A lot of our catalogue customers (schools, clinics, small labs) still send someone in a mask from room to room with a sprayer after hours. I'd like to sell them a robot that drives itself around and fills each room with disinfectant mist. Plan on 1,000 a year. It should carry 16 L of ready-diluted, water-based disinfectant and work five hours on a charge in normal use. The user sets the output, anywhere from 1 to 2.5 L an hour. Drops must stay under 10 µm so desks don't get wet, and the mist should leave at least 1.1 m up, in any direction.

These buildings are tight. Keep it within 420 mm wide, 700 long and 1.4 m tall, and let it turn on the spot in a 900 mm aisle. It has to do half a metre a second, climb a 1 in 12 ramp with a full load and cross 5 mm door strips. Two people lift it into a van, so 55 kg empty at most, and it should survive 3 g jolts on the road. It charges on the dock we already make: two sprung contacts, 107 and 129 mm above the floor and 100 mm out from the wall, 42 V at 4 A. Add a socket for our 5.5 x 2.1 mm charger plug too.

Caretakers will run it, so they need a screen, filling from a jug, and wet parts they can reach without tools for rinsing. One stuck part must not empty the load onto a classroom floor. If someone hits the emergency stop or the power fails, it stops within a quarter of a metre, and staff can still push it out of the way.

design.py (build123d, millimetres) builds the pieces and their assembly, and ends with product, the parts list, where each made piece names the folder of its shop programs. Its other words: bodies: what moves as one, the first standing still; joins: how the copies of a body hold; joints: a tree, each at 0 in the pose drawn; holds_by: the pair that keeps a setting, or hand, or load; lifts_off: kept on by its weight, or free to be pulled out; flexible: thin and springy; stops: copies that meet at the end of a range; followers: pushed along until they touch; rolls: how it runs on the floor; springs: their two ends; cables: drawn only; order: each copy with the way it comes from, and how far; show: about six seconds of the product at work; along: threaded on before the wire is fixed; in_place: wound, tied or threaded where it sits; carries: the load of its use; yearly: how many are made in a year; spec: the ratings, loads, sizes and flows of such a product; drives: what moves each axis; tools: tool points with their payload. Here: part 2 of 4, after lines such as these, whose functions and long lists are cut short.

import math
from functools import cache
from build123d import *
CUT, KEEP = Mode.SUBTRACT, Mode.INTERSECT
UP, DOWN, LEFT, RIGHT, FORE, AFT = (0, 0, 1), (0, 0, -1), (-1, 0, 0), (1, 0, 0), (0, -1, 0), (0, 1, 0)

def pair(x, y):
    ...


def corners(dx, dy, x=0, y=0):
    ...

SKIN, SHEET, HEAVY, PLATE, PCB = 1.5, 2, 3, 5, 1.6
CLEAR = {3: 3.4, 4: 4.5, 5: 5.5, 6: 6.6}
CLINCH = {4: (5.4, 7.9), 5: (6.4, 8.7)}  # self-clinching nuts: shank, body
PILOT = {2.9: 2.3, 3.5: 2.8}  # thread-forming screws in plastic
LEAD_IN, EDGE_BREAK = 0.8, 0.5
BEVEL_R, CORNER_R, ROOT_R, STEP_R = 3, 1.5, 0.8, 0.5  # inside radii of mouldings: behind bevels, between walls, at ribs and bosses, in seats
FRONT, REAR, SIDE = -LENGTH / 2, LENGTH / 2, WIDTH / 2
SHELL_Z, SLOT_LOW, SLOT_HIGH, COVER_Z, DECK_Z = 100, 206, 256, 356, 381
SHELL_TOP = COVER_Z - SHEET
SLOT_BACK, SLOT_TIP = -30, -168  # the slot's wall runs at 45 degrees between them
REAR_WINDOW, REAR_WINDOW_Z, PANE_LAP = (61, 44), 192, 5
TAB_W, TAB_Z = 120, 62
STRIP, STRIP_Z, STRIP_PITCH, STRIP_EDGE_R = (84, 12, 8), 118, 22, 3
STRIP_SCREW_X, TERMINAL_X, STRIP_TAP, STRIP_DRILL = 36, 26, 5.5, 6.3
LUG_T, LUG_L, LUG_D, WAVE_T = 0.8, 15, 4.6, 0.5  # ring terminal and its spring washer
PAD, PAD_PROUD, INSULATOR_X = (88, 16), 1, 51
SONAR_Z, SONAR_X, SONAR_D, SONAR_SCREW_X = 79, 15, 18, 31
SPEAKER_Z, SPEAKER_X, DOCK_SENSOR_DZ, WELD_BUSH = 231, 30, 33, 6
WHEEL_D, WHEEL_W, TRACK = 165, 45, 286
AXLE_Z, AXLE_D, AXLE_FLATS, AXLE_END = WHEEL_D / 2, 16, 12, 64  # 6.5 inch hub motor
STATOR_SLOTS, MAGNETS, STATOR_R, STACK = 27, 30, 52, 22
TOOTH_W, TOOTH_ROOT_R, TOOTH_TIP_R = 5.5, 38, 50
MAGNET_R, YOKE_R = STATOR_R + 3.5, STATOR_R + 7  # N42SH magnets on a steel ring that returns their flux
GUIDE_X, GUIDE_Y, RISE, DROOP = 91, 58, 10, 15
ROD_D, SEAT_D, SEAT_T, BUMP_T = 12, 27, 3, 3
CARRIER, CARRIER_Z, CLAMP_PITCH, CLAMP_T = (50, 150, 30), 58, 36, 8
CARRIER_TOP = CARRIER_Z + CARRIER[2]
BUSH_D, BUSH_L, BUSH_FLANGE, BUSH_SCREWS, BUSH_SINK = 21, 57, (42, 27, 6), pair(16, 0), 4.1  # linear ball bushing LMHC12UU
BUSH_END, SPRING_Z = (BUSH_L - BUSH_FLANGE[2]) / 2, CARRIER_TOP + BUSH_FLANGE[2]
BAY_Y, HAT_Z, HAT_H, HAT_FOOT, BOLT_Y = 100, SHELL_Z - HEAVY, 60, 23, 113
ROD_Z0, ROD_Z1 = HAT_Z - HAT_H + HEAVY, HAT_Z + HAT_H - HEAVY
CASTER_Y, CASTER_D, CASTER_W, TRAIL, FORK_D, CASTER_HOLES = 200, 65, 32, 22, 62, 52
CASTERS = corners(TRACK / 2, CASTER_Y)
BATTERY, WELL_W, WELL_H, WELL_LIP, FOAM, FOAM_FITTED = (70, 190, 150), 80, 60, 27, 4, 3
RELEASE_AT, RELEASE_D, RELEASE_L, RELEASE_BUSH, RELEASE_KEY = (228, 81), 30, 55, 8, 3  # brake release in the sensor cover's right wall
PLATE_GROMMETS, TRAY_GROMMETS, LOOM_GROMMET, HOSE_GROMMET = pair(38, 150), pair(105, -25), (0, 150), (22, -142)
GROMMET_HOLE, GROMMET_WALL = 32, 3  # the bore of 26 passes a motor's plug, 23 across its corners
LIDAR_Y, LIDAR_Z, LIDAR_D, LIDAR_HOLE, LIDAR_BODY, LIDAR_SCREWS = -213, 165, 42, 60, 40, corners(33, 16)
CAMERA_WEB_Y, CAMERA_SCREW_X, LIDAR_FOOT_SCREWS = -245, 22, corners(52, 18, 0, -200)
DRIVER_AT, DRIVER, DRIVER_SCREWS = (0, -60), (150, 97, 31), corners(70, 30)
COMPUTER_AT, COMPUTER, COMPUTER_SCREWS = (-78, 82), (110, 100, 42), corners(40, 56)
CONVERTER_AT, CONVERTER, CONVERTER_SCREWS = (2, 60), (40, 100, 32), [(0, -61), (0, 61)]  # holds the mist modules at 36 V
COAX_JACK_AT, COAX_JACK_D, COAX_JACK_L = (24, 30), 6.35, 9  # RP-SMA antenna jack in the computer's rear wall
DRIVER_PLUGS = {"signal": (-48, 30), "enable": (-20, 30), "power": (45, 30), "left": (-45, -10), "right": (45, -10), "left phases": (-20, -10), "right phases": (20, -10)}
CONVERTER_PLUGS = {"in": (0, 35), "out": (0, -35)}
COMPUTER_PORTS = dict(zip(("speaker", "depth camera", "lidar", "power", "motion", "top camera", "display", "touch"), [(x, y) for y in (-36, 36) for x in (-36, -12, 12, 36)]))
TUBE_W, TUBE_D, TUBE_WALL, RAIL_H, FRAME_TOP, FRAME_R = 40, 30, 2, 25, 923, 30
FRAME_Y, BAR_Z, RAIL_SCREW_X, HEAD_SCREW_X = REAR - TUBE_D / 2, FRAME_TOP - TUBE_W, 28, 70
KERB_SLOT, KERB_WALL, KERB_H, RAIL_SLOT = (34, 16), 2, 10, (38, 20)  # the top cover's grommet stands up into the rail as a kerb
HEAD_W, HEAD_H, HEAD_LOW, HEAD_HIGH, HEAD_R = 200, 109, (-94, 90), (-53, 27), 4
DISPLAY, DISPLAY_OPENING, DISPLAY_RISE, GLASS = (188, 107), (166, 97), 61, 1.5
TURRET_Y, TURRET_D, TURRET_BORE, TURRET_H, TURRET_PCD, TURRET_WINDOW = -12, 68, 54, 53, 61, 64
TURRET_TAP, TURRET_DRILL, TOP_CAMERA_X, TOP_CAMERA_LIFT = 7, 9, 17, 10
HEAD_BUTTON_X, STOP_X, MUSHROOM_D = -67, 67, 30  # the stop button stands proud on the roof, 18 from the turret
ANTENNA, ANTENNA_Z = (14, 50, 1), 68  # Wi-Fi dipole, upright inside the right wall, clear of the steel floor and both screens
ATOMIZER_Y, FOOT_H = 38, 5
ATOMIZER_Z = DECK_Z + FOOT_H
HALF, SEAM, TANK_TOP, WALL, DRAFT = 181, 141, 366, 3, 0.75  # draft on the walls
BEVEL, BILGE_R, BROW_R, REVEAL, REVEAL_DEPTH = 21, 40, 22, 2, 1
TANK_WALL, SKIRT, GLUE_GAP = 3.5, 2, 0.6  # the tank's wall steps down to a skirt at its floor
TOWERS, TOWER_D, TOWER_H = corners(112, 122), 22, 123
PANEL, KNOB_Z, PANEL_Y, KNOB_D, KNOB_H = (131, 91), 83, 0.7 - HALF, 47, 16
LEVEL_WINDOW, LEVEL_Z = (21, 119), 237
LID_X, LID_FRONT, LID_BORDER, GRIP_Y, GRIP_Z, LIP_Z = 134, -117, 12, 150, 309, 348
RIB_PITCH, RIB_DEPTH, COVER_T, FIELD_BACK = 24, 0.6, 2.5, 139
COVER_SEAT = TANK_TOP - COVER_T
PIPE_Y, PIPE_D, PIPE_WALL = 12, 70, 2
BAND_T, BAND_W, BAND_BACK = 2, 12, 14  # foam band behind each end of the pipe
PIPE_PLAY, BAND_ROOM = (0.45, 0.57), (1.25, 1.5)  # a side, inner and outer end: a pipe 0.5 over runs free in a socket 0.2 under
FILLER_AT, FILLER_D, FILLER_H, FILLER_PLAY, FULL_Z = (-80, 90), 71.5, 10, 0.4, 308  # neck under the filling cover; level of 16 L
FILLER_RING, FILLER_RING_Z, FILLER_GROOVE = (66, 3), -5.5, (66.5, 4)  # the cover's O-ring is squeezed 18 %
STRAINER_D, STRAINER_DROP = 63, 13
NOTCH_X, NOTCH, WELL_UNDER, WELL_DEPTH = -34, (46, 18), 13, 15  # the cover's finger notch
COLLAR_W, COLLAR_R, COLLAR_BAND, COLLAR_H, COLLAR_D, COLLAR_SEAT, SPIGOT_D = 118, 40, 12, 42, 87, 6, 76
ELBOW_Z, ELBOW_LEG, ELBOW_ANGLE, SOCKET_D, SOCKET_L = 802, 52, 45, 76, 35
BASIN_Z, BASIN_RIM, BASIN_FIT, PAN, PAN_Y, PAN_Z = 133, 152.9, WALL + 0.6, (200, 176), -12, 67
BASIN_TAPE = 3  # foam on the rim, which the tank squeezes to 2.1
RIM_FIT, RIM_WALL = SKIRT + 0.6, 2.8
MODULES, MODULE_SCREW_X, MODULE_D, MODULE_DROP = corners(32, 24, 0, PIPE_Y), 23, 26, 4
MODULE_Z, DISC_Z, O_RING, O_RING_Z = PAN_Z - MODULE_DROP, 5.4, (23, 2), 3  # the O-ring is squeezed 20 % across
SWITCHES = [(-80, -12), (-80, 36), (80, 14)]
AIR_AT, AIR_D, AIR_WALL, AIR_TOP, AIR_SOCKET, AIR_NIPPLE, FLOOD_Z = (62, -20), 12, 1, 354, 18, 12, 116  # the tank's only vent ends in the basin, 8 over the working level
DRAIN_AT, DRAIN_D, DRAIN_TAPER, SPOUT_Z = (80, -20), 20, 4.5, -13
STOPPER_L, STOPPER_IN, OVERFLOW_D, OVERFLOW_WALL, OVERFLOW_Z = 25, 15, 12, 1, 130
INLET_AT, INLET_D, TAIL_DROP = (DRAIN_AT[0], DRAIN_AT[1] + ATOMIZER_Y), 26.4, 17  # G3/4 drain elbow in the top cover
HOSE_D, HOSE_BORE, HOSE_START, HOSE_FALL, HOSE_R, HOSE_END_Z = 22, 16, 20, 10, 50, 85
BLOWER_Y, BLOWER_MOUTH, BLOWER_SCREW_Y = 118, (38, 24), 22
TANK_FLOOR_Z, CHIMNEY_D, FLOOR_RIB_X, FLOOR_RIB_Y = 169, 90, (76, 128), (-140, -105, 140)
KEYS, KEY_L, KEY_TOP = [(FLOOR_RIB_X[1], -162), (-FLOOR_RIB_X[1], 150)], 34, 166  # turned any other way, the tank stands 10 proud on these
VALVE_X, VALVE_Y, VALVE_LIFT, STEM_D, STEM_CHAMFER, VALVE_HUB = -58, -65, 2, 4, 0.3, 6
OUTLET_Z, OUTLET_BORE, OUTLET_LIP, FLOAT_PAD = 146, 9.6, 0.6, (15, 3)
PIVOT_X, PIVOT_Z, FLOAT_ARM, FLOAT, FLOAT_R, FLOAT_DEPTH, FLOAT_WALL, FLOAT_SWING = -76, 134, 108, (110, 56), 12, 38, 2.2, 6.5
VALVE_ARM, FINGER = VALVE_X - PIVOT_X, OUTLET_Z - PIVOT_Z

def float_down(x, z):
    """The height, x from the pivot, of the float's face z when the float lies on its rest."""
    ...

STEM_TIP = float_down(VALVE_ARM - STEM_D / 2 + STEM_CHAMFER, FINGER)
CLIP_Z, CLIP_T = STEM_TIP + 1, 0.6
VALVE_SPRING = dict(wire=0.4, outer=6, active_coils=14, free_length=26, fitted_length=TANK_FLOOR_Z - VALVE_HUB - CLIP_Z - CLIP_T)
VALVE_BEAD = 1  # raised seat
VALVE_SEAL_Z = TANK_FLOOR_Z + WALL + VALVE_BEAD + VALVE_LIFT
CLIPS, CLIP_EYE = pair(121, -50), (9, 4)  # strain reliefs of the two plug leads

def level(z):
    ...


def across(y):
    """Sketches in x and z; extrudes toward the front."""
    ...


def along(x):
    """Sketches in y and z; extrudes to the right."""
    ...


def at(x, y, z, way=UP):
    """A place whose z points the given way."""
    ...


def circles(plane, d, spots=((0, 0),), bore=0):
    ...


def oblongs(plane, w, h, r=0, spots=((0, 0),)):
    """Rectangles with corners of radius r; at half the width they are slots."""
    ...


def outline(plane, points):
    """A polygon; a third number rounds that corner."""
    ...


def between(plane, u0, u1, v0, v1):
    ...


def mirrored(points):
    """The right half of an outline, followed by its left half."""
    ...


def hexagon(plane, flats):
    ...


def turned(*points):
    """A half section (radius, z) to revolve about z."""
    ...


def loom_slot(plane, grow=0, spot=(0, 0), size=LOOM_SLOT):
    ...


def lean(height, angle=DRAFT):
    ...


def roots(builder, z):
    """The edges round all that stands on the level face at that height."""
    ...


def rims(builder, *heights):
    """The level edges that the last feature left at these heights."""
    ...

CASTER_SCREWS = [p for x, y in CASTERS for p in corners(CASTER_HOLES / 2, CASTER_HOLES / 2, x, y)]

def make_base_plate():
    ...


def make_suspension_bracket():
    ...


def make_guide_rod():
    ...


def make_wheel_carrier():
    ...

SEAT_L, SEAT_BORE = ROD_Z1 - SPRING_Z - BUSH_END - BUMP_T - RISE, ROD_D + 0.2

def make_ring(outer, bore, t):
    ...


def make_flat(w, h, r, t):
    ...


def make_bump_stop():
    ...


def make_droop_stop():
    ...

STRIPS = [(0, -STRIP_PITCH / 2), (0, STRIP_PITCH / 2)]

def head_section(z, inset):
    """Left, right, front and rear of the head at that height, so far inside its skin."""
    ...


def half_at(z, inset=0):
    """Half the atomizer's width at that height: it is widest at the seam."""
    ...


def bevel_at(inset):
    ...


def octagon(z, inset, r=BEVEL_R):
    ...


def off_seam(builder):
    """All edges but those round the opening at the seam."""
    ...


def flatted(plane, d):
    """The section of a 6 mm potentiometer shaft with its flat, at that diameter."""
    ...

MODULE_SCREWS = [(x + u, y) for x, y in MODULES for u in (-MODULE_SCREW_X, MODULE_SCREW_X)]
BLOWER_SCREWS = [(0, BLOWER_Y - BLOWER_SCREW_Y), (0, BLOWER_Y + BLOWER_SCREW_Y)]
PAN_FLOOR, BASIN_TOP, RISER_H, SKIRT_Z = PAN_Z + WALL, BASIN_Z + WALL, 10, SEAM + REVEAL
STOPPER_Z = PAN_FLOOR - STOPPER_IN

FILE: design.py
def make_mist_basin():
    lugs = [(PIVOT_X, VALVE_Y + y) for y in (-8, 8)]
    with BuildPart() as basin:
        extrude(octagon(SEAM, BASIN_FIT), BASIN_Z - SEAM, taper=1)
        fillet(rims(basin, BASIN_Z), CORNER_R + WALL)
        extrude(octagon(SEAM, REVEAL_DEPTH, STEP_R), REVEAL)  # this lip roofs the housing, sheds drips outward and shows as the seam's shadow line
        extrude(octagon(SKIRT_Z, RIM_FIT), BASIN_RIM - SKIRT_Z, taper=1)  # its rim locates the tank
        fillet(roots(basin, SEAM) + roots(basin, SKIRT_Z), STEP_R)
        extrude(octagon(SKIRT_Z, RIM_FIT + RIM_WALL), BASIN_RIM - SKIRT_Z, taper=-1, mode=CUT)
        fillet(rims(basin, SKIRT_Z), STEP_R)
        extrude(octagon(BASIN_TOP, BASIN_FIT + RIM_WALL), SKIRT_Z - BASIN_TOP, taper=-1, mode=CUT)
        fillet(rims(basin, BASIN_TOP), CORNER_R)
        extrude(oblongs(level(PAN_Z), PAN[0] + 2 * WALL, PAN[1] + 2 * WALL, 15, [(0, PAN_Y)]), BASIN_Z - PAN_Z, taper=-1.5)
        fillet(rims(basin, BASIN_Z), CORNER_R)
        fillet(basin.edges().group_by(Axis.Z)[0], CORNER_R + WALL)
        extrude(oblongs(level(PAN_FLOOR), *PAN, 12, [(0, PAN_Y)]), BASIN_Z - PAN_Z, taper=-1.5, mode=CUT)
        mouth = rims(basin, BASIN_TOP)
        fillet(rims(basin, PAN_FLOOR), CORNER_R)
        fillet(mouth, CORNER_R + WALL)
        extrude(circles(level(TOWER_H), 7.4, TOWERS), BASIN_Z - TOWER_H, taper=-1)
        fillet(rims(basin, BASIN_Z), ROOT_R)
        extrude(circles(level(TOWER_H), PILOT[3.5], TOWERS), 10.8, mode=CUT)
        extrude(circles(level(PAN_Z), MODULE_D + 6, MODULES), -MODULE_DROP, taper=2)  # collars in which the mist modules' O-rings seal
        fillet(rims(basin, PAN_Z), ROOT_R)
        extrude(circles(level(MODULE_Z), MODULE_D + 0.2, MODULES), MODULE_DROP + WALL, mode=CUT)
        extrude(circles(level(MODULE_Z), MODULE_D + 1.4, MODULES), 1.5, taper=25, mode=CUT)
        extrude(circles(level(PAN_Z), 7, MODULE_SCREWS), -MODULE_DROP, taper=1)
        extrude(circles(level(PAN_FLOOR), 7, MODULE_SCREWS), 3, taper=2)
        extrude(circles(level(MODULE_Z), PILOT[2.9], MODULE_SCREWS), 7.5, mode=CUT)
        extrude(oblongs(level(BASIN_TOP), BLOWER_MOUTH[0] + 5.5, BLOWER_MOUTH[1] + 5.5, 5, [(0, BLOWER_Y)]), RISER_H, taper=1)  # air riser
        fillet(rims(basin, BASIN_TOP), CORNER_R)
        extrude(oblongs(level(BASIN_Z), *BLOWER_MOUTH, 2.5, [(0, BLOWER_Y)]), WALL + RISER_H, taper=-1, mode=CUT)
        extrude(circles(level(BASIN_TOP), 7, BLOWER_SCREWS), 6.5, taper=2)
        fillet(rims(basin, BASIN_TOP), ROOT_R)
        extrude(circles(level(BASIN_Z), PILOT[2.9], BLOWER_SCREWS), 7.5, mode=CUT)
        extrude(circles(level(PAN_Z), 8.3, SWITCHES), WALL, mode=CUT)
        extrude(circles(level(PAN_Z), DRAIN_D + 4, [DRAIN_AT]), SPOUT_Z - PAN_Z, taper=DRAIN_TAPER)  # the spout hangs into the base's drain elbow
        fillet(rims(basin, PAN_Z), CORNER_R)
        extrude(circles(level(PAN_FLOOR), DRAIN_D, [DRAIN_AT]), SPOUT_Z - PAN_FLOOR, taper=DRAIN_TAPER, mode=CUT)
        extrude(oblongs(level(PAN_FLOOR), 18, 3.4, 0, lugs), SEAM - PAN_FLOOR, taper=0.55)  # bearings of the float
        fillet(rims(basin, PAN_FLOOR), ROOT_R)
        extrude(oblongs(level(PAN_FLOOR), 2.6, 16, 0, [(PIVOT_X, VALVE_Y)]), PIVOT_Z - 8 - PAN_FLOOR, taper=0.55)
        extrude(oblongs(level(BASIN_TOP), 18, 2.2, 0, TOWERS), SEAM - BASIN_TOP, taper=1)  # rests of the tank floor's legs
        extrude(circles(across(VALVE_Y), 4.3, [(PIVOT_X, PIVOT_Z)]), 12, both=True, mode=CUT)
        extrude(outline(across(VALVE_Y), [(PIVOT_X + x, PIVOT_Z + z) for x, z in mirrored([(2.15, 0), (2.3, 8)])]), 12, both=True, mode=CUT)
        extrude(oblongs(level(PAN_FLOOR), 2.6, 30, 0, [(PIVOT_X + FLOAT_ARM, VALVE_Y)]), float_down(FLOAT_ARM + 1, -FLOAT_DEPTH) - PAN_FLOOR, taper=1)  # the float's rest
        fillet(rims(basin, PAN_FLOOR), ROOT_R)
        extrude(oblongs(level(BASIN_TOP), KEY_L, WALL, 0, KEYS), KEY_TOP - BASIN_TOP, taper=1)
        fillet(rims(basin, BASIN_TOP), ROOT_R)
    return basin.part


def make_overflow_pipe():
    """Stands in the drain plug and ends 16 below the air riser; pulled out with the plug, it drains the basin."""
    return make_ring(OVERFLOW_D, OVERFLOW_D - 2 * OVERFLOW_WALL, OVERFLOW_Z - STOPPER_Z)


def make_float():
    """A closed cup on a 6 : 1 lever, about its axle. With 38 of liquid over the discs it stands level and its pad meets
    the tank's outlet; each further millimetre presses 0.34 N harder, up to 7 N at the overflow."""
    cup, finger, (pad_d, pad_t), depth = [(FLOAT_ARM, 0)], [(VALVE_ARM, 0)], FLOAT_PAD, 10
    root, seat = FLOAT_ARM - FLOAT[0] / 2 + 1.5, FINGER - pad_t
    with BuildPart() as lever:
        extrude(between(level(0), -4, root, -6.6, 6.6), -2.5)
        extrude(between(level(0), VALVE_ARM, root, -1.1, 1.1), -depth, taper=1)
        extrude(circles(across(0), 4), 11, both=True)
        extrude(oblongs(level(0), *FLOAT, FLOAT_R, cup), -FLOAT_DEPTH, taper=1)
        extrude(oblongs(level(0), *(side - 2 * FLOAT_WALL for side in FLOAT), FLOAT_R - FLOAT_WALL, cup), FLOAT_WALL - FLOAT_DEPTH, taper=1, mode=CUT)
        extrude(between(level(0), -2, VALVE_ARM, -1.1, 1.1), -6, taper=1)
        for height in (FINGER - 0.5, -depth):
            extrude(circles(level(0), pad_d + 4, finger), height, taper=1)
        extrude(circles(level(-depth), pad_d - 0.4, finger), depth + seat - FLOAT_WALL, taper=1, mode=CUT)
        extrude(circles(level(seat), pad_d - 0.4, finger), pad_t, mode=CUT)
    return lever.part


def make_float_lid():
    return make_flat(*FLOAT, FLOAT_R, 2)


def make_float_pad():  # 30 Shore A
    return make_ring(FLOAT_PAD[0], 0, FLOAT_PAD[1])


STEM_L, STEM_HEAD_D, STEM_HEAD_T = VALVE_SEAL_Z + 2 - STEM_TIP, 13, 2
GROOVE_D, GROOVE_W = 3.2, 0.7  # for DIN 6799 3.2


def make_valve_stem():
    """The float's pad holds it open; its spring shuts it when the tank is lifted off."""
    with BuildPart() as stem:
        extrude(circles(level(0), STEM_D), STEM_L)
        chamfer(stem.edges().group_by(Axis.Z)[0], STEM_CHAMFER)
        extrude(circles(level(STEM_L), STEM_HEAD_D), STEM_HEAD_T)
        extrude(circles(level(CLIP_Z - STEM_TIP), STEM_D + 1, bore=GROOVE_D), GROOVE_W, mode=CUT)
    return stem.part


def make_valve_seal():
    return make_ring(STEM_HEAD_D + 1, STEM_D - 0.7, 2)


def make_valve_spring():
    return make_ring(VALVE_SPRING["outer"], VALVE_SPRING["outer"] - 2 * VALVE_SPRING["wire"], VALVE_SPRING["fitted_length"])


def brow(inset, low):
    """The tank's side view, with its rounded front and rear edges."""
    top = TANK_TOP - inset
    return outline(along(0), mirrored([(half_at(low, inset), low), (half_at(top, inset), top, BROW_R - inset)]))


@cache
def tank_form(inset):
    top, bevel = TANK_TOP - inset, bevel_at(inset)
    shoulder = top - bevel
    side = half_at(shoulder, inset)
    foot, knee = ((2 * half_at(z, inset) - bevel) / math.sqrt(2) for z in (SEAM, shoulder))
    with BuildPart() as form:
        extrude(brow(inset, SEAM), HALF + 1, both=True)
        extrude(outline(across(0), mirrored([(half_at(SEAM, inset), SEAM), (side, shoulder), (side - bevel - 5, top + 5)])), HALF + 1, both=True, mode=KEEP)
        for angle in (45, 135):  # corner chamfers, which lean in above the shoulder
            extrude(outline(Plane.XZ.rotated((0, 0, angle)), mirrored([(foot, SEAM), (knee, shoulder), (knee - 20, shoulder + 30)])), 2 * HALF, both=True, mode=KEEP)
    return form.part


def grip_form(grow):
    """The hand recess under the tank top's rear lip."""
    x, z = LID_X - 0.5 + grow, GRIP_Z - grow
    with BuildPart() as form:
        extrude(outline(across(HALF + 5), mirrored([(x, z, 12 + grow), (x + lean(70, 1.2), z + 70)])), 60)
        extrude(outline(along(0), [(GRIP_Y - grow + lean(70, 1), z), (HALF + 5, z), (HALF + 5, z + 70), (GRIP_Y - grow, z + 70)]), HALF, both=True, mode=KEEP)
        fillet(form.faces().sort_by(Axis.Y)[0].edges().sort_by(Axis.Z)[:-1], TANK_WALL / 2 + grow)
    return form.part


LID_SEAT, LEDGE, LEDGE_T, LID_DOWEL = TANK_TOP - WALL, 6, 3, (51, PIPE_Y)
LEVEL_PLANE = Plane((0, -half_at(LEVEL_Z), LEVEL_Z), RIGHT, (0, -1, lean(1)))


def lid_outline(z, grow, back):
    return outline(level(z), mirrored([(LID_X + grow, LID_FRONT - grow, max(5 + grow, 2)), (LID_X + grow, back)]))


def make_tank():
    with BuildPart() as room:
        add(tank_form(TANK_WALL))
        fillet(off_seam(room), BEVEL_R)
        add(grip_form(WALL), mode=CUT)
        fillet(room.edges(Select.NEW), TANK_WALL / 2)
        extrude(lid_outline(LID_SEAT - LEDGE_T, 2.5, GRIP_Y + 5), 2 * WALL, mode=CUT)  # ledge for the top
    with BuildPart() as tank:
        add(tank_form(0))
        add(room.part, mode=CUT)
        add(grip_form(0), mode=CUT)
        extrude(lid_outline(LID_SEAT, 0.4, GRIP_Y + 5), 2 * WALL, mode=CUT)
        extrude(lid_outline(LID_SEAT, -LEDGE, GRIP_Y - LEDGE), -2 * WALL, mode=CUT)
        extrude(between(level(LID_SEAT), LID_DOWEL[0] - 11, LID_DOWEL[0] + 25, LID_FRONT, GRIP_Y - 1), -LEDGE_T)  # bridge under the top
        extrude(circles(level(LID_SEAT), 5.8, [LID_DOWEL]), WALL, taper=2)
        extrude(oblongs(across(-HALF), *LEVEL_WINDOW, 11, [(0, LEVEL_Z)]), -10, mode=CUT)
        loft([octagon(z, SKIRT) for z in (SEAM, TANK_FLOOR_Z + WALL)], mode=CUT)  # shoulder for the floor
        fillet(tank.faces().filter_by_position(Axis.Z, TANK_FLOOR_Z + WALL - 0.01, TANK_FLOOR_Z + WALL + 0.01)[0].outer_wire().edges(), STEP_R)
        split(bisect_by=level(SKIRT_Z))
    return tank.part


def make_level_window():
    """A clear, smoke-tinted pane, cemented in from inside; the origin lies on the tank's outer face."""
    w, h = LEVEL_WINDOW
    with BuildPart() as window:
        extrude(oblongs(level(0), w - 0.5, h - 0.5, 11), -TANK_WALL, taper=-1)
        extrude(oblongs(level(-TANK_WALL), w + 8, h + 8, 15), -2)
        extrude(oblongs(level(-TANK_WALL - 2), w - 5, h - 5, 11), 3, mode=CUT)
    return window.part


FLOOR_RIB, FLOOR_FIT, CHIMNEY_TOP, CHIMNEY_NECK, CHIMNEY_WALL = 14, SKIRT + GLUE_GAP, TANK_TOP + 1, PIPE_D - 0.4, 2.5
# Four legs carry the liquid down the towers;
# two stand on the float's bearings, shut its axle in and keep the valve at its distance from the lever.
FLOOR_LEGS = TOWERS + [(PIVOT_X, VALVE_Y + y) for y in (-10, 10)]


def make_tank_floor():
    """It is clamped on the shoulder of the upturned tank. Rim and skirt then form a groove 17 deep, which is filled with
    methacrylate adhesive: that seals any gap from 0.1 to 1.1 which the two mouldings leave."""
    low, top, pipe, valve = TANK_FLOOR_Z - FLOOR_RIB, TANK_FLOOR_Z + WALL, [(0, PIPE_Y)], [(VALVE_X, VALVE_Y)]
    span, pip, lip = 2 * half_at(top, FLOOR_FIT + 1.5), half_at(low, SKIRT + 1.5), OUTLET_BORE + 2 * OUTLET_LIP
    on_bevel = pip - bevel_at(SKIRT + 1.5) / 2
    with BuildPart() as bays:  # between rim and ribs
        extrude(octagon(low, FLOOR_FIT + 2.5), FLOOR_RIB, taper=1.5)
        fillet(rims(bays, TANK_FLOOR_Z), CORNER_R)
        extrude(oblongs(level(TANK_FLOOR_Z), 2.2, span, 0, [p for x in FLOOR_RIB_X for p in pair(x, 0)]), 1 - FLOOR_RIB, taper=1, mode=CUT)
        extrude(oblongs(level(TANK_FLOOR_Z), span, 2.2, 0, [(0, y) for y in FLOOR_RIB_Y]), 1 - FLOOR_RIB, taper=1, mode=CUT)
        fillet([edge for face in bays.faces() if abs(face.normal_at().Z - math.sin(math.radians(1))) < 1e-4 for edge in face.edges() if edge.center().Z > low + 2], ROOT_R)
    with BuildPart() as floor:
        loft([octagon(z, FLOOR_FIT) for z in (low, top)])
        # Pips centre it in the skirt; the rear two stand on the bevels, so that the gate's vestige lies free in the adhesive's groove
        extrude(circles(level(low), 2.9, corners(pip, 100) + pair(100, -pip) + pair(on_bevel, on_bevel)), 3, taper=8)
        add(bays.part, mode=CUT)
        extrude(oblongs(level(low), 8, 7.5, 0, KEYS), KEY_TOP + 1 - low, taper=8, mode=CUT)  # notches for the basin's keys
        baffle = outline(across(PIPE_Y), [(58.7, TANK_FLOOR_Z), (61.3, TANK_FLOOR_Z), (60.9, SEAM + 2), (59.1, SEAM + 2)])
        revolve(baffle, Axis((0, PIPE_Y, 0), UP), 180)  # turns the air down onto the liquid
        fillet(rims(floor, TANK_FLOOR_Z), ROOT_R)
        loft([circles(level(top), CHIMNEY_D, pipe), circles(level(CHIMNEY_TOP), CHIMNEY_NECK, pipe)])
        fillet(rims(floor, top), WALL)  # the liquid's weight bends the floor most at the chimney's foot
        loft([circles(level(TANK_FLOOR_Z), CHIMNEY_D - 2 * CHIMNEY_WALL, pipe), circles(level(CHIMNEY_TOP), CHIMNEY_NECK - 2 * CHIMNEY_WALL, pipe)], mode=CUT)
        fillet(rims(floor, TANK_FLOOR_Z), CORNER_R)
        extrude(circles(level(TANK_FLOOR_Z), 12, FLOOR_LEGS), SEAM - TANK_FLOOR_Z, taper=0.6)
        fillet([edge for edge in rims(floor, TANK_FLOOR_Z) if edge.is_closed], ROOT_R)
        extrude(circles(level(TANK_FLOOR_Z), 7.2, FLOOR_LEGS), SEAM - TANK_FLOOR_Z, taper=-0.6, mode=CUT)
        extrude(circles(level(top), AIR_D + 5.5, [AIR_AT]), AIR_SOCKET, taper=1)  # socket of the vent pipe
        fillet(rims(floor, top), CORNER_R)
        extrude(circles(level(top), AIR_D + 0.3, [AIR_AT]), AIR_SOCKET, taper=-0.6, mode=CUT)
        extrude(circles(level(TANK_FLOOR_Z), AIR_D + 1, [AIR_AT]), -AIR_NIPPLE, taper=0.6)  # nipple of the vent tip
        extrude(circles(level(top), AIR_D - 3, [AIR_AT]), -WALL - AIR_NIPPLE, taper=-0.6, mode=CUT)
        extrude(circles(level(top), STEM_HEAD_D - 1, valve, bore=STEM_HEAD_D - 2.8), VALVE_BEAD)
        loft([circles(level(z), d, valve) for z, d in ((OUTLET_Z, lip), (OUTLET_Z + 2, lip + 2.4), (TANK_FLOOR_Z, lip + 3))], ruled=True)  # outlet
        fillet(rims(floor, TANK_FLOOR_Z), ROOT_R)
        extrude(circles(level(OUTLET_Z), OUTLET_BORE, valve), TANK_FLOOR_Z - VALVE_HUB - OUTLET_Z, taper=1, mode=CUT)
        extrude(circles(level(top), STEM_D + 0.3, valve), -WALL - VALVE_HUB, mode=CUT)
        for size in ((8, 1.8), (1.8, 8)):  # ways past the stem
            extrude(oblongs(level(top), *size, 0, valve), -WALL - VALVE_HUB, taper=-1, mode=CUT)
    return floor.part


def make_vent_pipe():
    """The airtight tank draws its air from the basin through this pipe. Should the float's pad leak, the rising liquid shuts the vent's tip,
    and the tank holds its contents by suction, with or without power: about 0.25 L more runs out, and the level stops 6 under the overflow."""
    return make_ring(AIR_D, AIR_D - 2 * AIR_WALL, AIR_TOP - TANK_FLOOR_Z - WALL)


def panel_outline(z, side, grow):
    """One of the top's two ribbed fields, round the collar; the left one is the filling cover."""
    x0, x1 = sorted((side * (0.6 - grow), side * (LID_X - LID_BORDER + grow)))
    with BuildSketch(level(z)) as field:
        add(outline(Plane.XY, [(x, y, 2) for x, y in ((x0, LID_FRONT + LID_BORDER - grow), (x1, LID_FRONT + LID_BORDER - grow), (x1, FIELD_BACK + grow), (x0, FIELD_BACK + grow))]))
        with Locations((0, PIPE_Y)):
            RectangleRounded(COLLAR_W + 2 - 2 * grow, COLLAR_W + 2 - 2 * grow, COLLAR_R + 1 - grow, mode=CUT)
        if side < 0:
            add(field.faces().sort_by(SortBy.AREA)[-1], mode=Mode.REPLACE)
    return field.sketch


def ribbing(z, side):
    with BuildSketch(level(z)) as grooves:
        with Locations(Rot(0, 0, -45)), GridLocations(0, RIB_PITCH, 1, 17):
            Rectangle(4 * LID_X, RIB_PITCH / 2)
        add(panel_outline(0, side, -3), mode=KEEP)
    return [face for face in grooves.sketch.faces() if face.area > 30]


def finger_well(grow):
    """Two fingertips go down through the cover's notch and hook under its edge."""
    length = NOTCH[1] + WELL_UNDER
    with BuildPart() as well:
        extrude(oblongs(level(COVER_SEAT), NOTCH[0] + 2 * grow, length + 2 * grow, 6 + grow, [(NOTCH_X, FIELD_BACK - length / 2)]), -WELL_DEPTH - grow, taper=2)
        extrude(circles(level(COVER_SEAT), FILLER_D + 5 - 2 * grow, [FILLER_AT]), -WELL_DEPTH - grow, taper=-1, mode=CUT)
    return well.part


def make_tank_top():
    seat, neck = level(COVER_SEAT), [FILLER_AT]
    with BuildPart() as top:
        extrude(brow(0, GRIP_Z), LID_X, both=True)
        extrude(brow(WALL, GRIP_Z), LID_X, both=True, mode=CUT)
        extrude(lid_outline(LIP_Z, 0, HALF), TANK_TOP, mode=KEEP)
        with BuildPart():  # apron in the hand recess
            extrude(between(level(LID_SEAT), 1.5 - LID_X, LID_X - 1.5, GRIP_Y + 1.6, GRIP_Y + 4.4), GRIP_Z - LID_SEAT, taper=0.6)
            extrude(outline(across(HALF), mirrored([(LID_X - 3, GRIP_Z + 1.5, 11), (LID_X - 2, TANK_TOP)])), 50, mode=KEEP)
        fillet(roots(top, LID_SEAT), COVER_T / 2)
        extrude(panel_outline(LID_SEAT, -1, 4), -2)  # floor under the filling cover
        fillet(rims(top, LID_SEAT), STEP_R)
        extrude(panel_outline(TANK_TOP, -1, 0.5), -COVER_T, mode=CUT)
        extrude(circles(seat, FILLER_D + 5.5, neck), -WELL_DEPTH - COVER_T, taper=1)
        add(finger_well(COVER_T))
        fillet(roots(top, LID_SEAT - 2), COVER_T / 2)
        add(finger_well(0), mode=CUT)
        fillet(top.edges(Select.LAST).filter_by_position(Axis.Z, 0, COVER_SEAT - 1), CORNER_R)
        extrude(circles(seat, FILLER_D, neck), -STRAINER_DROP, taper=0.6, mode=CUT)  # down to the strainer's ledge
        fillet(rims(top, COVER_SEAT - STRAINER_DROP), STEP_R)
        extrude(circles(seat, STRAINER_D + 2, neck), -WELL_DEPTH - COVER_T, taper=1, mode=CUT)
        extrude(circles(seat, FILLER_D + 1.7, neck), -1.5, taper=30, mode=CUT)
        extrude(panel_outline(TANK_TOP, 1, -0.5) - panel_outline(TANK_TOP, 1, -1.7), -RIB_DEPTH, mode=CUT)
        extrude(ribbing(TANK_TOP, 1), RIB_DEPTH, dir=DOWN, mode=CUT)
        extrude(circles(level(TANK_TOP), SPIGOT_D, [(0, PIPE_Y)]), -2 * WALL, mode=CUT)
        extrude(circles(level(TANK_TOP), 6.2, [LID_DOWEL]), -WALL, mode=CUT)
    return top.part


def make_filling_cover():
    land, root = FILLER_D / 2 - FILLER_PLAY, FILLER_GROOVE[0] / 2
    high, low = (FILLER_RING_Z + side * FILLER_GROOVE[1] / 2 for side in (1, -1))
    plug = [(root - 1.8, 0), (land, 0), (land - 0.1, high), (root, high - 0.1), (root, low + 0.1), (land - 0.1, low), (land - 0.1, LEAD_IN - FILLER_H), (land - LEAD_IN, -FILLER_H), (root - 1.6, -FILLER_H)]
    with BuildPart() as cover:
        extrude(panel_outline(0, -1, 0), COVER_T)
        extrude(ribbing(COVER_T, -1), RIB_DEPTH, dir=DOWN, mode=CUT)
        extrude(oblongs(level(0), NOTCH[0], 2 * NOTCH[1], 5, [(NOTCH_X, FIELD_BACK)]), COVER_T, mode=CUT)  # finger notch
        revolve(outline(Plane((*FILLER_AT, 0), RIGHT, FORE), plug), Axis((*FILLER_AT, 0), UP))  # plug for the tank's neck, grooved for its O-ring
        fillet(rims(cover, 0), ROOT_R)
    return cover.part


def collar_section(z, inset):
    return oblongs(level(z), COLLAR_W - 2 * inset, COLLAR_W - 2 * inset, COLLAR_R - inset)


def collar_neck(z, inset):
    """A circle in eight arcs, one for each side and corner of the collar's foot."""
    flat = math.degrees(math.atan2(COLLAR_W / 2 - COLLAR_R, COLLAR_W / 2))
    arcs = [Edge.make_circle(COLLAR_D / 2 - inset, level(z), a + u, a + v) for a in range(0, 360, 90) for u, v in ((-flat, flat), (flat, 90 - flat))]
    return Face(Wire(arcs))


def pipe_socket(seat, mouth):
    """A socket's wall from the seat outward: a loose guide for the pipe's end, room for the band, which is squeezed by a third and centres it, and a lead-in."""
    way = math.copysign(1, mouth - seat)
    step = seat + way * (BAND_BACK - 3)
    return [(PIPE_D / 2 + play, z) for play, z in zip((*PIPE_PLAY, *BAND_ROOM, BAND_T + 0.1), (seat, step, step + way, mouth - 1.5 * way, mouth))]


def make_pipe_collar():
    bore, seat = PIPE_D / 2, COLLAR_SEAT
    with BuildPart() as collar:
        loft([collar_section(0, 0), collar_section(COLLAR_BAND, 0.3), collar_neck(COLLAR_H, 0)], ruled=True)
        loft([collar_section(0, 2.4), collar_section(COLLAR_BAND - 0.6, 2.7), collar_neck(COLLAR_H - 2.5, 1.5)], ruled=True, mode=CUT)
        revolve(turned((0, -12), (SPIGOT_D / 2 - 0.4, -12), (SPIGOT_D / 2 - 0.08, 0), (SPIGOT_D / 2 + 0.5, COLLAR_H - 1), (0, COLLAR_H - 1)))
        revolve(turned((0, -12), (CHIMNEY_NECK / 2 + 0.8, -12), (CHIMNEY_NECK / 2, seat - 2.5), (bore - 3, seat - 2.5), (bore - 3, seat),
                       *pipe_socket(seat, COLLAR_H), (0, COLLAR_H)), mode=CUT)
    return collar.part


PIPE_Z = TANK_TOP + COLLAR_SEAT
PIPE_L = ELBOW_Z - ELBOW_LEG + SOCKET_L - 3 - PIPE_Z


def make_mist_pipe():
    return make_ring(PIPE_D, PIPE_D - 2 * PIPE_WALL, PIPE_L)


MITRE = Plane.XY.rotated((ELBOW_ANGLE / 2, 0, 0))


def elbow_form(points, radius):
    """A round leg that ends in a ball, up to the mitre."""
    with BuildPart() as form:
        with BuildSketch(Plane.YZ):
            with BuildLine():
                Polyline((0, radius), (0, -ELBOW_LEG), *((-r, z) for r, z in points), (-radius, 0))
                RadiusArc((-radius, 0), (0, radius), radius)
            make_face()
        revolve()
        split(bisect_by=MITRE, keep=Keep.BOTTOM)
    return form.part

def make_elbow_leg(bore):
    """The elbow is two legs, welded at the mitre."""  # a mould's slides draw only at right angles
    step = SOCKET_L - ELBOW_LEG
    with BuildPart() as leg:
        add(elbow_form([(SOCKET_D / 2 + 0.2, -ELBOW_LEG), (SOCKET_D / 2 - 0.2, step), (PIPE_D / 2 + 0.2, step)], PIPE_D / 2))
        add(elbow_form(bore, PIPE_D / 2 - 2.6), mode=CUT)
    return leg.part


def make_nozzle_socket():
    seat = PIPE_Z + PIPE_L - ELBOW_Z
    return make_elbow_leg([*pipe_socket(seat, -ELBOW_LEG)[::-1], (PIPE_D / 2 - 2.3, seat)])


def make_nozzle_mouth():
    return make_elbow_leg([(SOCKET_D / 2 - 2, -ELBOW_LEG)])


# ---------------------------------------------------------------- bought units

def make_hub_axle():
    """The hub motor's parts lie about the tyre's middle, with z outward."""
    end = AXLE_END - TRACK / 2
    with BuildPart() as axle:
        extrude(circles(level(end), AXLE_D), -end - 21)
        extrude(circles(level(-21), 15), 38)
        extrude(oblongs(level(end), AXLE_D, 4, 0, [(0, y * (AXLE_FLATS / 2 + 2)) for y in (-1, 1)]), CARRIER[0] + 4.5, mode=CUT)
        extrude(circles(level(end), 7.5), -end - 8, mode=CUT)
    return axle.part


def stator_slots(inset=0):
    """The room between the stator's parallel teeth."""
    with BuildSketch() as slots:
        Circle(TOOTH_TIP_R - inset)
        Circle(TOOTH_ROOT_R + inset, mode=CUT)
        with PolarLocations(TOOTH_ROOT_R, STATOR_SLOTS, 180 / STATOR_SLOTS):
            Rectangle(2 * (STATOR_R - TOOTH_ROOT_R), TOOTH_W, mode=CUT)
    return slots.sketch


@cache
def make_hub_stator():
    with BuildPart() as stator:
        with BuildSketch():
            Circle(STATOR_R)
            add(stator_slots(), mode=CUT)
            with PolarLocations(STATOR_R - 1, STATOR_SLOTS):
                Rectangle(4, 2, mode=CUT)
            Circle(34, mode=CUT)
        extrude(amount=STACK / 2, both=True)
        extrude(circles(level(0), 69, bore=15), 3, both=True)
        extrude(circles(level(0), 20, bore=15), 8, both=True)
    return stator.part


def make_hub_winding():
    with BuildPart() as winding:
        extrude(stator_slots(0.5), STACK / 2, both=True)
        for way in (-1, 1):
            extrude(circles(level(way * STACK / 2), 2 * TOOTH_TIP_R, bore=2 * TOOTH_ROOT_R), way * 4)
    return winding.part


def make_hub_magnets():
    with BuildPart() as magnets:
        with BuildSketch():
            Circle(MAGNET_R)
            Circle(STATOR_R + 0.5, mode=CUT)
            with PolarLocations(STATOR_R + 1, MAGNETS):
                Rectangle(3, 1, mode=CUT)
        extrude(amount=STACK / 2, both=True)
    return magnets.part


def make_hub_shell():
    with BuildPart() as shell:
        revolve(turned((0, 21), (62, 21), (62, -17.5), (YOKE_R, -17.5), (YOKE_R, STACK / 2), (MAGNET_R, STACK / 2), (MAGNET_R, 18),
                       (20, 18), (20, 8), (16, 8), (16, 17), (13, 17), (13, 18), (0, 18)))
    return shell.part


def make_hub_cover():
    with BuildPart() as cover:
        revolve(turned((16, -21), (62, -21), (62, -17.5), (20, -17.5), (20, -12), (16, -12)))
    return cover.part


def make_tyre():
    with BuildPart() as tyre:
        revolve(turned((62, -WHEEL_W / 2), (WHEEL_D / 2, -WHEEL_W / 2, 12), (WHEEL_D / 2, WHEEL_W / 2, 12), (62, WHEEL_W / 2)))
    return tyre.part


def make_guide_bush():
    """About the underside of its centre flange, on which the spring stands."""
    length, width, t = BUSH_FLANGE
    with BuildPart() as bush:
        extrude(circles(level(-BUSH_END), BUSH_D - 0.02), BUSH_L)
        chamfer(bush.edges().filter_by(GeomType.CIRCLE), EDGE_BREAK)
        extrude(circles(level(0), length) & oblongs(level(0), length + 2, width), t)
        extrude(circles(level(-BUSH_END), ROD_D + 0.04), BUSH_L, mode=CUT)
        extrude(circles(level(0), CLEAR[4], BUSH_SCREWS), t, mode=CUT)
        extrude(circles(level(t), 7.5, BUSH_SCREWS), -BUSH_SINK, mode=CUT)
    return bush.part


def make_caster_plate():
    with BuildPart() as plate:
        extrude(oblongs(level(0), CASTER_HOLES + 13, CASTER_HOLES + 13, 6.5), -3)
        extrude(circles(level(0), CLEAR[5], corners(CASTER_HOLES / 2, CASTER_HOLES / 2)), -3, mode=CUT)
        extrude(circles(level(-3), FORK_D - 8), -6)  # swivel race
        extrude(circles(level(-9), 12), -8.2)
        extrude(circles(level(-17.2), 20), -4)  # king pin
    return plate.part


CASTER_DROP = CASTER_D / 2 - SHELL_Z


def make_caster_fork():
    """About the swivel, under the plate; the wheel trails toward +y."""
    top, foot, tail, gap = -9.1, CASTER_DROP - 12, TRAIL + 16, CASTER_W + 3
    with BuildPart() as fork:
        extrude(circles(level(top), FORK_D), foot - top)
        extrude(between(level(top), -gap / 2 - 3, gap / 2 + 3, 0, tail), foot - top)
        extrude(circles(level(top - 8), FORK_D - 7), foot, mode=CUT)
        extrude(between(level(top - 8), -gap / 2, gap / 2, 0, tail), foot, mode=CUT)
        extrude(outline(along(0), [(-40, -19), (-5, -52, 60), (TRAIL - 6, foot), (-40, foot)]), FORK_D, both=True, mode=CUT)
        axle = Plane((0, TRAIL, CASTER_DROP), AFT, RIGHT)
        extrude(circles(axle, 8), gap / 2 + 3, both=True)
        for way in (-1, 1):
            extrude(hexagon(axle.offset(way * (gap / 2 + 3)), 12), way * 6)
    return fork.part


def make_caster_wheel():
    r, w = CASTER_D / 2, CASTER_W / 2
    with BuildPart() as wheel:
        revolve(turned((4.05, -w - 1.4), (9, -w - 1.4), (9, -w), (r, -w, 14), (r, w, 14), (9, w), (9, w + 1.4), (4.05, w + 1.4)))
    return wheel.part


def make_battery():
    with BuildPart() as battery:
        extrude(oblongs(level(0), *BATTERY[:2]), BATTERY[2])
        fillet(battery.edges(), 4)
    return battery.part


def make_lidar_body():
    with BuildPart() as body:
        extrude(oblongs(level(0), 76, 44, 5), 3)
        extrude(oblongs(level(0), 56, 50, 8), LIDAR_BODY - 6)
        extrude(circles(level(LIDAR_BODY - 6), LIDAR_HOLE - 4), 6)
        extrude(circles(level(LIDAR_BODY), 20), -12, mode=CUT)
        extrude(circles(level(0), CLEAR[3], LIDAR_SCREWS), 3, mode=CUT)
    return body.part


def make_lidar_head():
    with BuildPart() as head:
        revolve(turned((0, -11.95), (9.95, -11.95), (9.95, 0.5), (LIDAR_D / 2, 0.5), (LIDAR_D / 2, 44, 3), (0, 44)))
        extrude(circles(across(-LIDAR_D / 2), 11, pair(7, 27)), -5, mode=CUT)  # emitter and receiver
    return head.part


def make_depth_camera():
    with BuildPart() as camera:
        extrude(oblongs(level(0), 80, 24, 6), 20)
        extrude(circles(level(20), 9, [(-28, 0), (0, 0), (28, 0)]), -1, mode=CUT)
        extrude(circles(level(0), 3, pair(CAMERA_SCREW_X, 0)), 7, mode=CUT)
    return camera.part


def make_wheel_driver():
    w, length, h = DRIVER
    with BuildPart() as driver:
        extrude(oblongs(level(0), w, length, 3), 3)
        extrude(oblongs(level(0), w - 22, length, 2), h)
        extrude(oblongs(level(h), 20, 11, 0, DRIVER_PLUGS.values()), -4, mode=CUT)
        extrude(circles(level(0), CLEAR[4], DRIVER_SCREWS), 3, mode=CUT)
    return driver.part


def make_computer():
    w, length, h = COMPUTER
    with BuildPart() as computer:
        extrude(oblongs(level(0), w, length + 24, 4), 3)
        extrude(oblongs(level(0), w, length, 4), h)
        extrude(oblongs(level(h), w, 4, 0, [(0, 7 * i) for i in range(-3, 4)]), -8, mode=CUT)  # cooling fins
        extrude(oblongs(level(h), 15, 8, 0, COMPUTER_PORTS.values()), -4, mode=CUT)
        extrude(circles(across(length / 2), COAX_JACK_D, [COAX_JACK_AT]), -COAX_JACK_L)
        extrude(circles(level(0), CLEAR[4], COMPUTER_SCREWS), 3, mode=CUT)
    return computer.part


def make_mist_converter():
    w, length, h = CONVERTER
    with BuildPart() as converter:
        extrude(oblongs(level(0), w, length + 34, 3), 3)
        extrude(oblongs(level(0), w, length, 3), h)
        extrude(oblongs(level(h), 20, 11, 0, CONVERTER_PLUGS.values()), -4, mode=CUT)
        extrude(circles(level(0), CLEAR[4], CONVERTER_SCREWS), 3, mode=CUT)
    return converter.part


def make_sonar():
    """Like the docking sensor and the speaker, it lies on its weld bushes at z = 0 and looks along z."""
    reach = WELD_BUSH + SKIN + 2
    with BuildPart() as sonar:
        extrude(oblongs(level(0), 2 * SONAR_SCREW_X + 10, 24, 2), -PCB)
        extrude(circles(level(0), SONAR_D, pair(SONAR_X, 0)), reach)
        extrude(circles(level(reach), SONAR_D - 4, pair(SONAR_X, 0)), -3, mode=CUT)
        extrude(circles(level(0), CLEAR[3], pair(SONAR_SCREW_X, 0)), -PCB, mode=CUT)
    return sonar.part


def make_docking_sensor():
    with BuildPart() as sensor:
        extrude(oblongs(level(0), 44, 2 * DOCK_SENSOR_DZ + 10, 2), -PCB)
        extrude(circles(level(0), 14), 4)
        extrude(circles(level(0), 5, pair(15, 0)), 4)
        extrude(circles(level(0), CLEAR[3], [(0, -DOCK_SENSOR_DZ), (0, DOCK_SENSOR_DZ)]), -PCB, mode=CUT)
    return sensor.part


def make_speaker():
    with BuildPart() as speaker:
        extrude(oblongs(level(0), 2 * SPEAKER_X + 9, 32, 4), -PCB)
        extrude(oblongs(level(0), 46, 32, 8), WELD_BUSH)
        extrude(oblongs(level(1), 41, 27, 6), WELD_BUSH, mode=CUT)
        extrude(circles(level(0), 22), -12)
        extrude(circles(level(0), CLEAR[3], pair(SPEAKER_X, 0)), -PCB, mode=CUT)
    return speaker.part


def make_panel_unit(thread, length, bezel, height):
    """A round unit for a panel hole: a bezel on z = 0, and a threaded barrel below."""
    with BuildPart() as unit:
        extrude(circles(level(0), bezel), height)
        chamfer(unit.edges().group_by(Axis.Z)[-1], 0.6)
        extrude(circles(level(0), thread), -length)
    return unit.part


def make_push_button(thread):
    with BuildPart() as button:
        add(make_panel_unit(thread, 28, thread + 3, 2.5))
        extrude(circles(level(2.5), thread - 3, bore=thread - 4.5), -1, mode=CUT)
    return button.part


def make_head_button():
    with BuildPart() as button:
        add(make_push_button(19))
        revolve(turned((0, 1), (9, 1), (9, 5.5, 3), (0, 5.5)))  # raised lens
    return button.part


def make_stop_mushroom():
    with BuildPart() as mushroom:
        revolve(turned((0, 0), (9, 0), (9, 6), (MUSHROOM_D / 2, 6), (MUSHROOM_D / 2, 15, 4), (0, 15)))
        extrude(circles(level(15), MUSHROOM_D - 10, bore=MUSHROOM_D - 16), -0.6, mode=CUT)
    return mushroom.part


def make_release_switch():
    """About the outer face of the wall that holds it."""
    with BuildPart() as switch:
        extrude(circles(level(-SKIN), RELEASE_D), -RELEASE_L)
        extrude(circles(level(-SKIN), 22), SKIN + RELEASE_BUSH)
        extrude(between(level(-SKIN), 0, 12.6, -RELEASE_KEY / 2, RELEASE_KEY / 2), SKIN - 0.2)
        extrude(circles(level(RELEASE_BUSH), 6), -12, mode=CUT)
    return switch.part


def make_release_handle():
    with BuildPart() as handle:
        extrude(circles(level(0.1), 5.95), -12)
        extrude(circles(level(0.1), 20), 2)
        extrude(oblongs(level(0.1), 20, 6, 3), 14, taper=3)
    return handle.part


def make_charge_socket():
    with BuildPart() as socket:
        add(make_panel_unit(8, 8, 10, 2))
        extrude(circles(level(-8), 6.5), -5)
        extrude(circles(level(2), 5.6, bore=2), -9, mode=CUT)
    return socket.part


def make_round_socket():
    with BuildPart() as socket:
        add(make_panel_unit(16, 12, 19, 7))
        extrude(circles(level(7), 12), -7, mode=CUT)
    return socket.part


def make_round_plug():
    with BuildPart() as plug:
        revolve(turned((0, -7), (6, -7), (6, 0), (9, 0), (9, 10), (7.5, 10), (6, 28), (0, 28)))
    return plug.part


def make_display():
    with BuildPart() as display:
        extrude(oblongs(level(0), *DISPLAY, 5), -GLASS)
        extrude(oblongs(level(-GLASS), DISPLAY_OPENING[0] - 2, DISPLAY_OPENING[1] - 2, 2), -6)
        extrude(oblongs(level(-GLASS - 6), 90, 50, 2), -6)
    return display.part


def make_top_camera():
    with BuildPart() as camera:
        extrude(circles(level(0), 46), PCB)
        extrude(oblongs(level(PCB), 18, 18, 2), 12)
        extrude(circles(level(PCB), 14), 30)
        extrude(circles(level(30), 22), 8)
        extrude(circles(level(0), 3.2, pair(TOP_CAMERA_X, 0)), PCB, mode=CUT)
    return camera.part


def make_transducer_holder():
    """A mist module's parts lie about the face that stops on the basin's collar."""
    with BuildPart() as holder:
        extrude(oblongs(level(0), 2 * MODULE_SCREW_X + 10, 38, 6), -3)
        extrude(circles(level(0), MODULE_D), MODULE_DROP + WALL + 1)
        extrude(circles(level(O_RING_Z), MODULE_D + 1, bore=O_RING[0]), 1.35, both=True, mode=CUT)
        extrude(circles(level(DISC_Z), 20), 5, mode=CUT)
        extrude(oblongs(level(-3), 2, 38, 0, [(6 * i - 15, 0) for i in range(6)]), -16)  # heat sink
        extrude(circles(level(0), 3.3, pair(MODULE_SCREW_X, 0)), -3, mode=CUT)
    return holder.part


def make_o_ring(bore, cord):
    with BuildPart() as seal:
        Torus((bore + cord) / 2, cord / 2)
    return seal.part


def make_drain_plug():
    """A bored stopper, about the pan's floor."""
    with BuildPart() as plug:
        extrude(circles(level(-STOPPER_IN), DRAIN_D + 0.8 - 2 * lean(STOPPER_IN, DRAIN_TAPER)), STOPPER_L, taper=-DRAIN_TAPER)
        extrude(circles(level(-STOPPER_IN), OVERFLOW_D - 1), STOPPER_L, mode=CUT)
    return plug.part


def make_strainer():
    """About the underside of its rim; it lifts out by its post, and its floor marks 16 L."""
    r, floor = STRAINER_D / 2, FULL_Z - COVER_SEAT + STRAINER_DROP
    with BuildPart() as strainer:
        revolve(turned((0, floor - 1.5), (r - 3, floor - 1.5), (r, 0), (r + 3.5, 0), (r + 3.5, 1.5), (r - 1.5, 1.5), (r - 4.5, floor), (3, floor), (2.5, 0), (0, 0)))
        with BuildSketch(level(-6)), PolarLocations(r - 8, 18):
            Rectangle(20, 2)
        extrude(amount=floor, mode=CUT)
    return strainer.part


def make_vent_tip():
    """Soft, so that it folds aside when the tank is stood on a table."""
    return make_ring(AIR_D + 3, AIR_D, TANK_FLOOR_Z - FLOOD_Z)


def make_drain_elbow():
    """About the top cover's underside, with its tail along x; the open barrel is the funnel for the basin's spout."""
    tail = [(0, -TAIL_DROP)]
    with BuildPart() as elbow:
        extrude(circles(level(0), INLET_D), DECK_Z - SHELL_TOP)
        extrude(hexagon(level(0), 34), -4)
        extrude(circles(level(0), 24), -TAIL_DROP - 10)
        extrude(circles(along(0), HOSE_BORE + 0.6, tail), HOSE_START + 24)
        extrude(circles(level(-TAIL_DROP - 7), 19), DECK_Z - SHELL_TOP + TAIL_DROP + 7, mode=CUT)
        extrude(circles(along(0), HOSE_BORE - 3, tail), HOSE_START + 24, mode=CUT)
    return elbow.part


def make_drain_hose():
    """About the elbow; it falls all the way, and ends between the front casters, where a tray slides under it."""
    run, z = math.dist(INLET_AT, HOSE_GROMMET), -TAIL_DROP
    with BuildPart() as hose:
        with BuildLine(Plane.XZ) as way:
            FilletPolyline((HOSE_START, z), (HOSE_START + 35, z), (run, z - HOSE_FALL), (run, HOSE_END_Z - SHELL_TOP), radius=HOSE_R)
        sweep(circles(along(HOSE_START), HOSE_D, [(0, z)], HOSE_BORE), way.line)
    return hose.part


def make_oscillator():
    with BuildPart() as board:
        extrude(oblongs(level(-19), 36, 42, 2), -PCB)
        extrude(circles(level(-19 - PCB), 9, pair(10, 12)), -11)
        extrude(oblongs(level(-19 - PCB), 10, 7), -7)
    return board.part


def make_blower():
    """Hangs by the flange of its outlet, at z = 0."""
    centre = [(-18, -45)]
    with BuildPart() as blower:
        extrude(circles(across(0), 75, centre), 15, both=True)
        extrude(oblongs(level(0), BLOWER_MOUTH[0] + 3, 30), -45)
        extrude(oblongs(level(0), BLOWER_MOUTH[0] + 10, 2 * BLOWER_SCREW_Y + 10, 4), -3)
        extrude(circles(across(0), 71, centre), 13, both=True, mode=CUT)
        extrude(oblongs(level(0), *BLOWER_MOUTH, 2.5), -42, mode=CUT)
        extrude(circles(across(0), 48, centre), 15, mode=CUT)
        extrude(circles(across(13), 30, centre), 20)  # motor
        extrude(circles(level(0), 3.3, [(x, y - BLOWER_Y) for x, y in BLOWER_SCREWS]), -3, mode=CUT)
    return blower.part


def make_level_switch(height):
    with BuildPart() as switch:
        add(make_panel_unit(8, 12, 16, 4))
        extrude(circles(level(4), 7), height + 8)
        extrude(circles(level(height - 8), 19), 16)
    return switch.part


POT_SEAT = WALL + 0.15


def make_potentiometer():
    """About the outer face of the wall that holds it."""
    with BuildPart() as pot:
        extrude(circles(level(-POT_SEAT), 17), -9)
        extrude(circles(level(-POT_SEAT), 7), POT_SEAT + 3.5)
        extrude(circles(level(3.5), 5), -10, mode=CUT)
    return pot.part


def make_potentiometer_shaft():
    with BuildPart() as shaft:
        extrude(circles(level(-6.45), 4.95), 10.45)
        extrude(flatted(level(4), 6), 11.2)
    return shaft.part


def make_grommet(hole, t):
    with BuildPart() as grommet:
        r = hole / 2
        revolve(turned((r - GROMMET_WALL, -2.5), (r - 0.5, -2.5), (r + 1, 0), (r, 0), (r, t), (r + 2, t), (r + 2, t + 2, 1), (r - GROMMET_WALL, t + 2)))
    return grommet.part


def make_oval_grommet(t):
    with BuildPart() as grommet:
        extrude(loom_slot(level(0)), t)
        extrude(loom_slot(level(t), 2), 2)
        extrude(loom_slot(level(0), 1), -2.5, taper=30)
        extrude(loom_slot(level(-2.5), -GROMMET_WALL), t + 4.5, mode=CUT)
    return grommet.part


def make_rail_grommet():
    """About the top cover's underside."""
    with BuildPart() as grommet:
        extrude(loom_slot(level(0), size=KERB_SLOT), SHEET)
        extrude(loom_slot(level(SHEET), 1.5, size=KERB_SLOT), KERB_H, taper=8)
        extrude(loom_slot(level(0), 1, size=KERB_SLOT), -2.5, taper=30)
        extrude(loom_slot(level(-2.5), -KERB_WALL, size=KERB_SLOT), SHEET + KERB_H + 2.5, mode=CUT)
    return grommet.part


def make_ring_terminal():
    with BuildPart() as terminal:
        extrude(circles(level(0), 6), LUG_T)
        extrude(between(level(0), -LUG_L, 0, -2, 2), LUG_T)
        extrude(circles(along(-LUG_L), LUG_D, [(0, LUG_D / 2 + 0.2)]), 8)
        extrude(circles(level(0), 3.2), LUG_T, mode=CUT)
    return terminal.part


def make_cable_clip():
    with BuildPart() as clip:
        extrude(between(level(0), -4.5, CLIP_EYE[0], -4.5, 4.5), 1.5)
        extrude(circles(across(0), 7.4, [CLIP_EYE]), 4.5, both=True)
        extrude(circles(across(0), 5, [CLIP_EYE]), 4.5, both=True, mode=CUT)
        extrude(circles(level(0), 3.3), 1.5, mode=CUT)
    return clip.part


def make_knob_ring():
    """At its free size; it opens by 0.3 on the knob's hub."""
    with BuildPart() as clip:
        extrude(circles(level(0), 10.8, bore=9.8), 4)
        extrude(between(level(0), 0, 6, -0.4, 0.4), 4, mode=CUT)
    return clip.part


def make_basin_seal():
    with BuildPart() as seal:
        extrude(octagon(BASIN_RIM, RIM_FIT), BASIN_TAPE)
        extrude(octagon(BASIN_RIM, RIM_FIT + BASIN_TAPE), BASIN_TAPE, mode=CUT)
    return seal.part


def make_foot():
    with BuildPart() as foot:
        revolve(turned((0, 0), (10, 0), (8.4, -FOOT_H), (0, -FOOT_H)))
    return foot.part


def make_screw(kind, d, length):
    """Button (ISO 7380), cap (ISO 4762), countersunk (ISO 10642) or thread-forming pan head."""
    r, tip = d / 2, 0.8 * d if kind == "TAPPING" else 0.12 * d
    dome = {3: 2.85, 4: 3.8, 5: 4.75, 6: 5.25}.get(d, 0.95 * d)
    head = {"ISO7380": [(r, 0), (dome, 0), (dome, 0.08 * d), (0.91 * dome, 0.22 * d), (0.41 * dome, 0.55 * d)],
            "ISO4762": [(r, 0), (0.75 * d + 0.5, 0), (0.75 * d + 0.5, 0.9 * d), (0.65 * d + 0.5, d)],
            "ISO10642": [(r, -0.62 * d), (1.12 * d, 0)],
            "TAPPING": [(r, 0), (dome, 0), (dome, 0.48 * d), (0.63 * d, 0.83 * d)]}[kind]
    top = head[-1][1]
    with BuildPart() as screw:
        revolve(turned((0, -length), (0.1 * d if kind == "TAPPING" else r - tip, -length), (r, tip - length), *head, (0, top)))
        extrude(hexagon(level(top), (0.8 if kind == "ISO4762" else 0.62) * d), -0.4 * d, mode=CUT)
    return screw.part


def make_nut(d, flats, height):
    with BuildPart() as nut:
        extrude(hexagon(level(0), flats), height)
        extrude(circles(level(0), d), height, mode=CUT)
    return nut.part


def make_clinch_nut(d):
    shank, body = CLINCH[d]
    with BuildPart() as nut:
        extrude(circles(level(0), body, bore=d), 2)
        extrude(circles(level(0), shank, bore=d), -0.9)
    return nut.part


# ---------------------------------------------------------------- assembly

SIDES = [Rot(0, 0, 180), Location()]  # left, right
RODS = [side * Pos(GUIDE_X, y, 0) for side in SIDES for y in (-GUIDE_Y, GUIDE_Y)]
HUBS = [side * at(TRACK / 2, 0, AXLE_Z, RIGHT) for side in SIDES]
SWIVELS = [Pos(x, y, SHELL_Z) * Rot(0, 0, 180 * (y > 0)) for x, y in CASTERS]
HEAD, ATOMIZER = Pos(0, FRAME_Y, FRAME_TOP), Pos(0, ATOMIZER_Y, ATOMIZER_Z)
ROOF, KNOB = HEAD * Pos(0, TURRET_Y, HEAD_H), ATOMIZER * at(0, PANEL_Y, KNOB_Z, FORE)
ANTENNA_PLANE = Plane((head_section(ANTENNA_Z, WALL)[1], TURRET_Y, ANTENNA_Z), FORE, (-1, 0, -lean(1)))
REAR_IN, REAR_SEAT, SPEAKER_SEAT = REAR - SKIN, REAR - SKIN - WELD_BUSH, SLOT_TIP + SKIN + WELD_BUSH
STOP = ROOF * Pos(STOP_X, 0, 0)
SENSOR_BUSHES = pair(SONAR_SCREW_X, SONAR_Z) + [(0, REAR_WINDOW_Z + z) for z in (-DOCK_SENSOR_DZ, DOCK_SENSOR_DZ)]
INSULATOR_BUSHES, STRIP_BACK = pair(INSULATOR_X, STRIP_Z), REAR + PAD_PROUD
TERMINALS = [at(TERMINAL_X, STRIP_BACK, STRIP_Z + z, FORE) for _, z in STRIPS]
RELEASE = at(TAB_W / 2, *RELEASE_AT, RIGHT)
DRAIN = Pos(*INLET_AT, SHELL_TOP) * Rot(0, 0, math.degrees(math.atan2(HOSE_GROMMET[1] - INLET_AT[1], HOSE_GROMMET[0] - INLET_AT[0])))
LEVER = ATOMIZER * Pos(PIVOT_X, VALVE_Y, PIVOT_Z) * Rot(0, FLOAT_SWING, 0)

if __name__ == "__main__":
    screw, ring, nut, clinch_nut, grommet = map(cache, (make_screw, make_ring, make_nut, make_clinch_nut, make_grommet))

    def each(places, piece):
        return [place * piece for place in places]

    def on(spots, z, piece, way=UP, frame=Location()):
        return [frame * at(x, y, z, way) * piece for x, y in spots]

    assembly = Compound(children=[
        Pos(0, 0, SHELL_Z) * make_base_plate(),  # Base plate-1
        *each(SWIVELS, make_caster_plate()),  # Caster plate
        *each(SWIVELS, make_caster_fork()),  # Caster fork
        *each([swivel * at(0, TRAIL, CASTER_DROP, RIGHT) for swivel in SWIVELS], make_caster_wheel()),  # Caster wheel
        *on(CASTER_SCREWS, SHELL_Z - 3, screw("ISO7380", 5, 8), DOWN),  # Caster screw
        *each([side * Pos(GUIDE_X, 0, HAT_Z) * Rot(turn, 0, 0) for side in SIDES for turn in (180, 0)], make_suspension_bracket()),  # Suspension bracket
        *each([rod * Pos(0, 0, ROD_Z0) for rod in RODS], make_guide_rod()),  # Guide rod
        *each([rod * at(0, 0, z, way) for z, way in ((ROD_Z0 - HEAVY, DOWN), (ROD_Z1 + HEAVY, UP)) for rod in RODS], screw("ISO7380", 6, 12)),  # Rod screw
        *each([rod * Pos(0, 0, ROD_Z1 - SEAT_L - BUMP_T) for rod in RODS], make_bump_stop()),  # Bump stop
        *each([rod * Pos(0, 0, ROD_Z0) for rod in RODS], make_droop_stop()),  # Droop stop
        *each([side * Pos(GUIDE_X, 0, CARRIER_Z) for side in SIDES], make_wheel_carrier()),  # Wheel carrier
        *each([rod * Pos(0, 0, CARRIER_TOP) for rod in RODS], make_guide_bush()),  # Guide bush
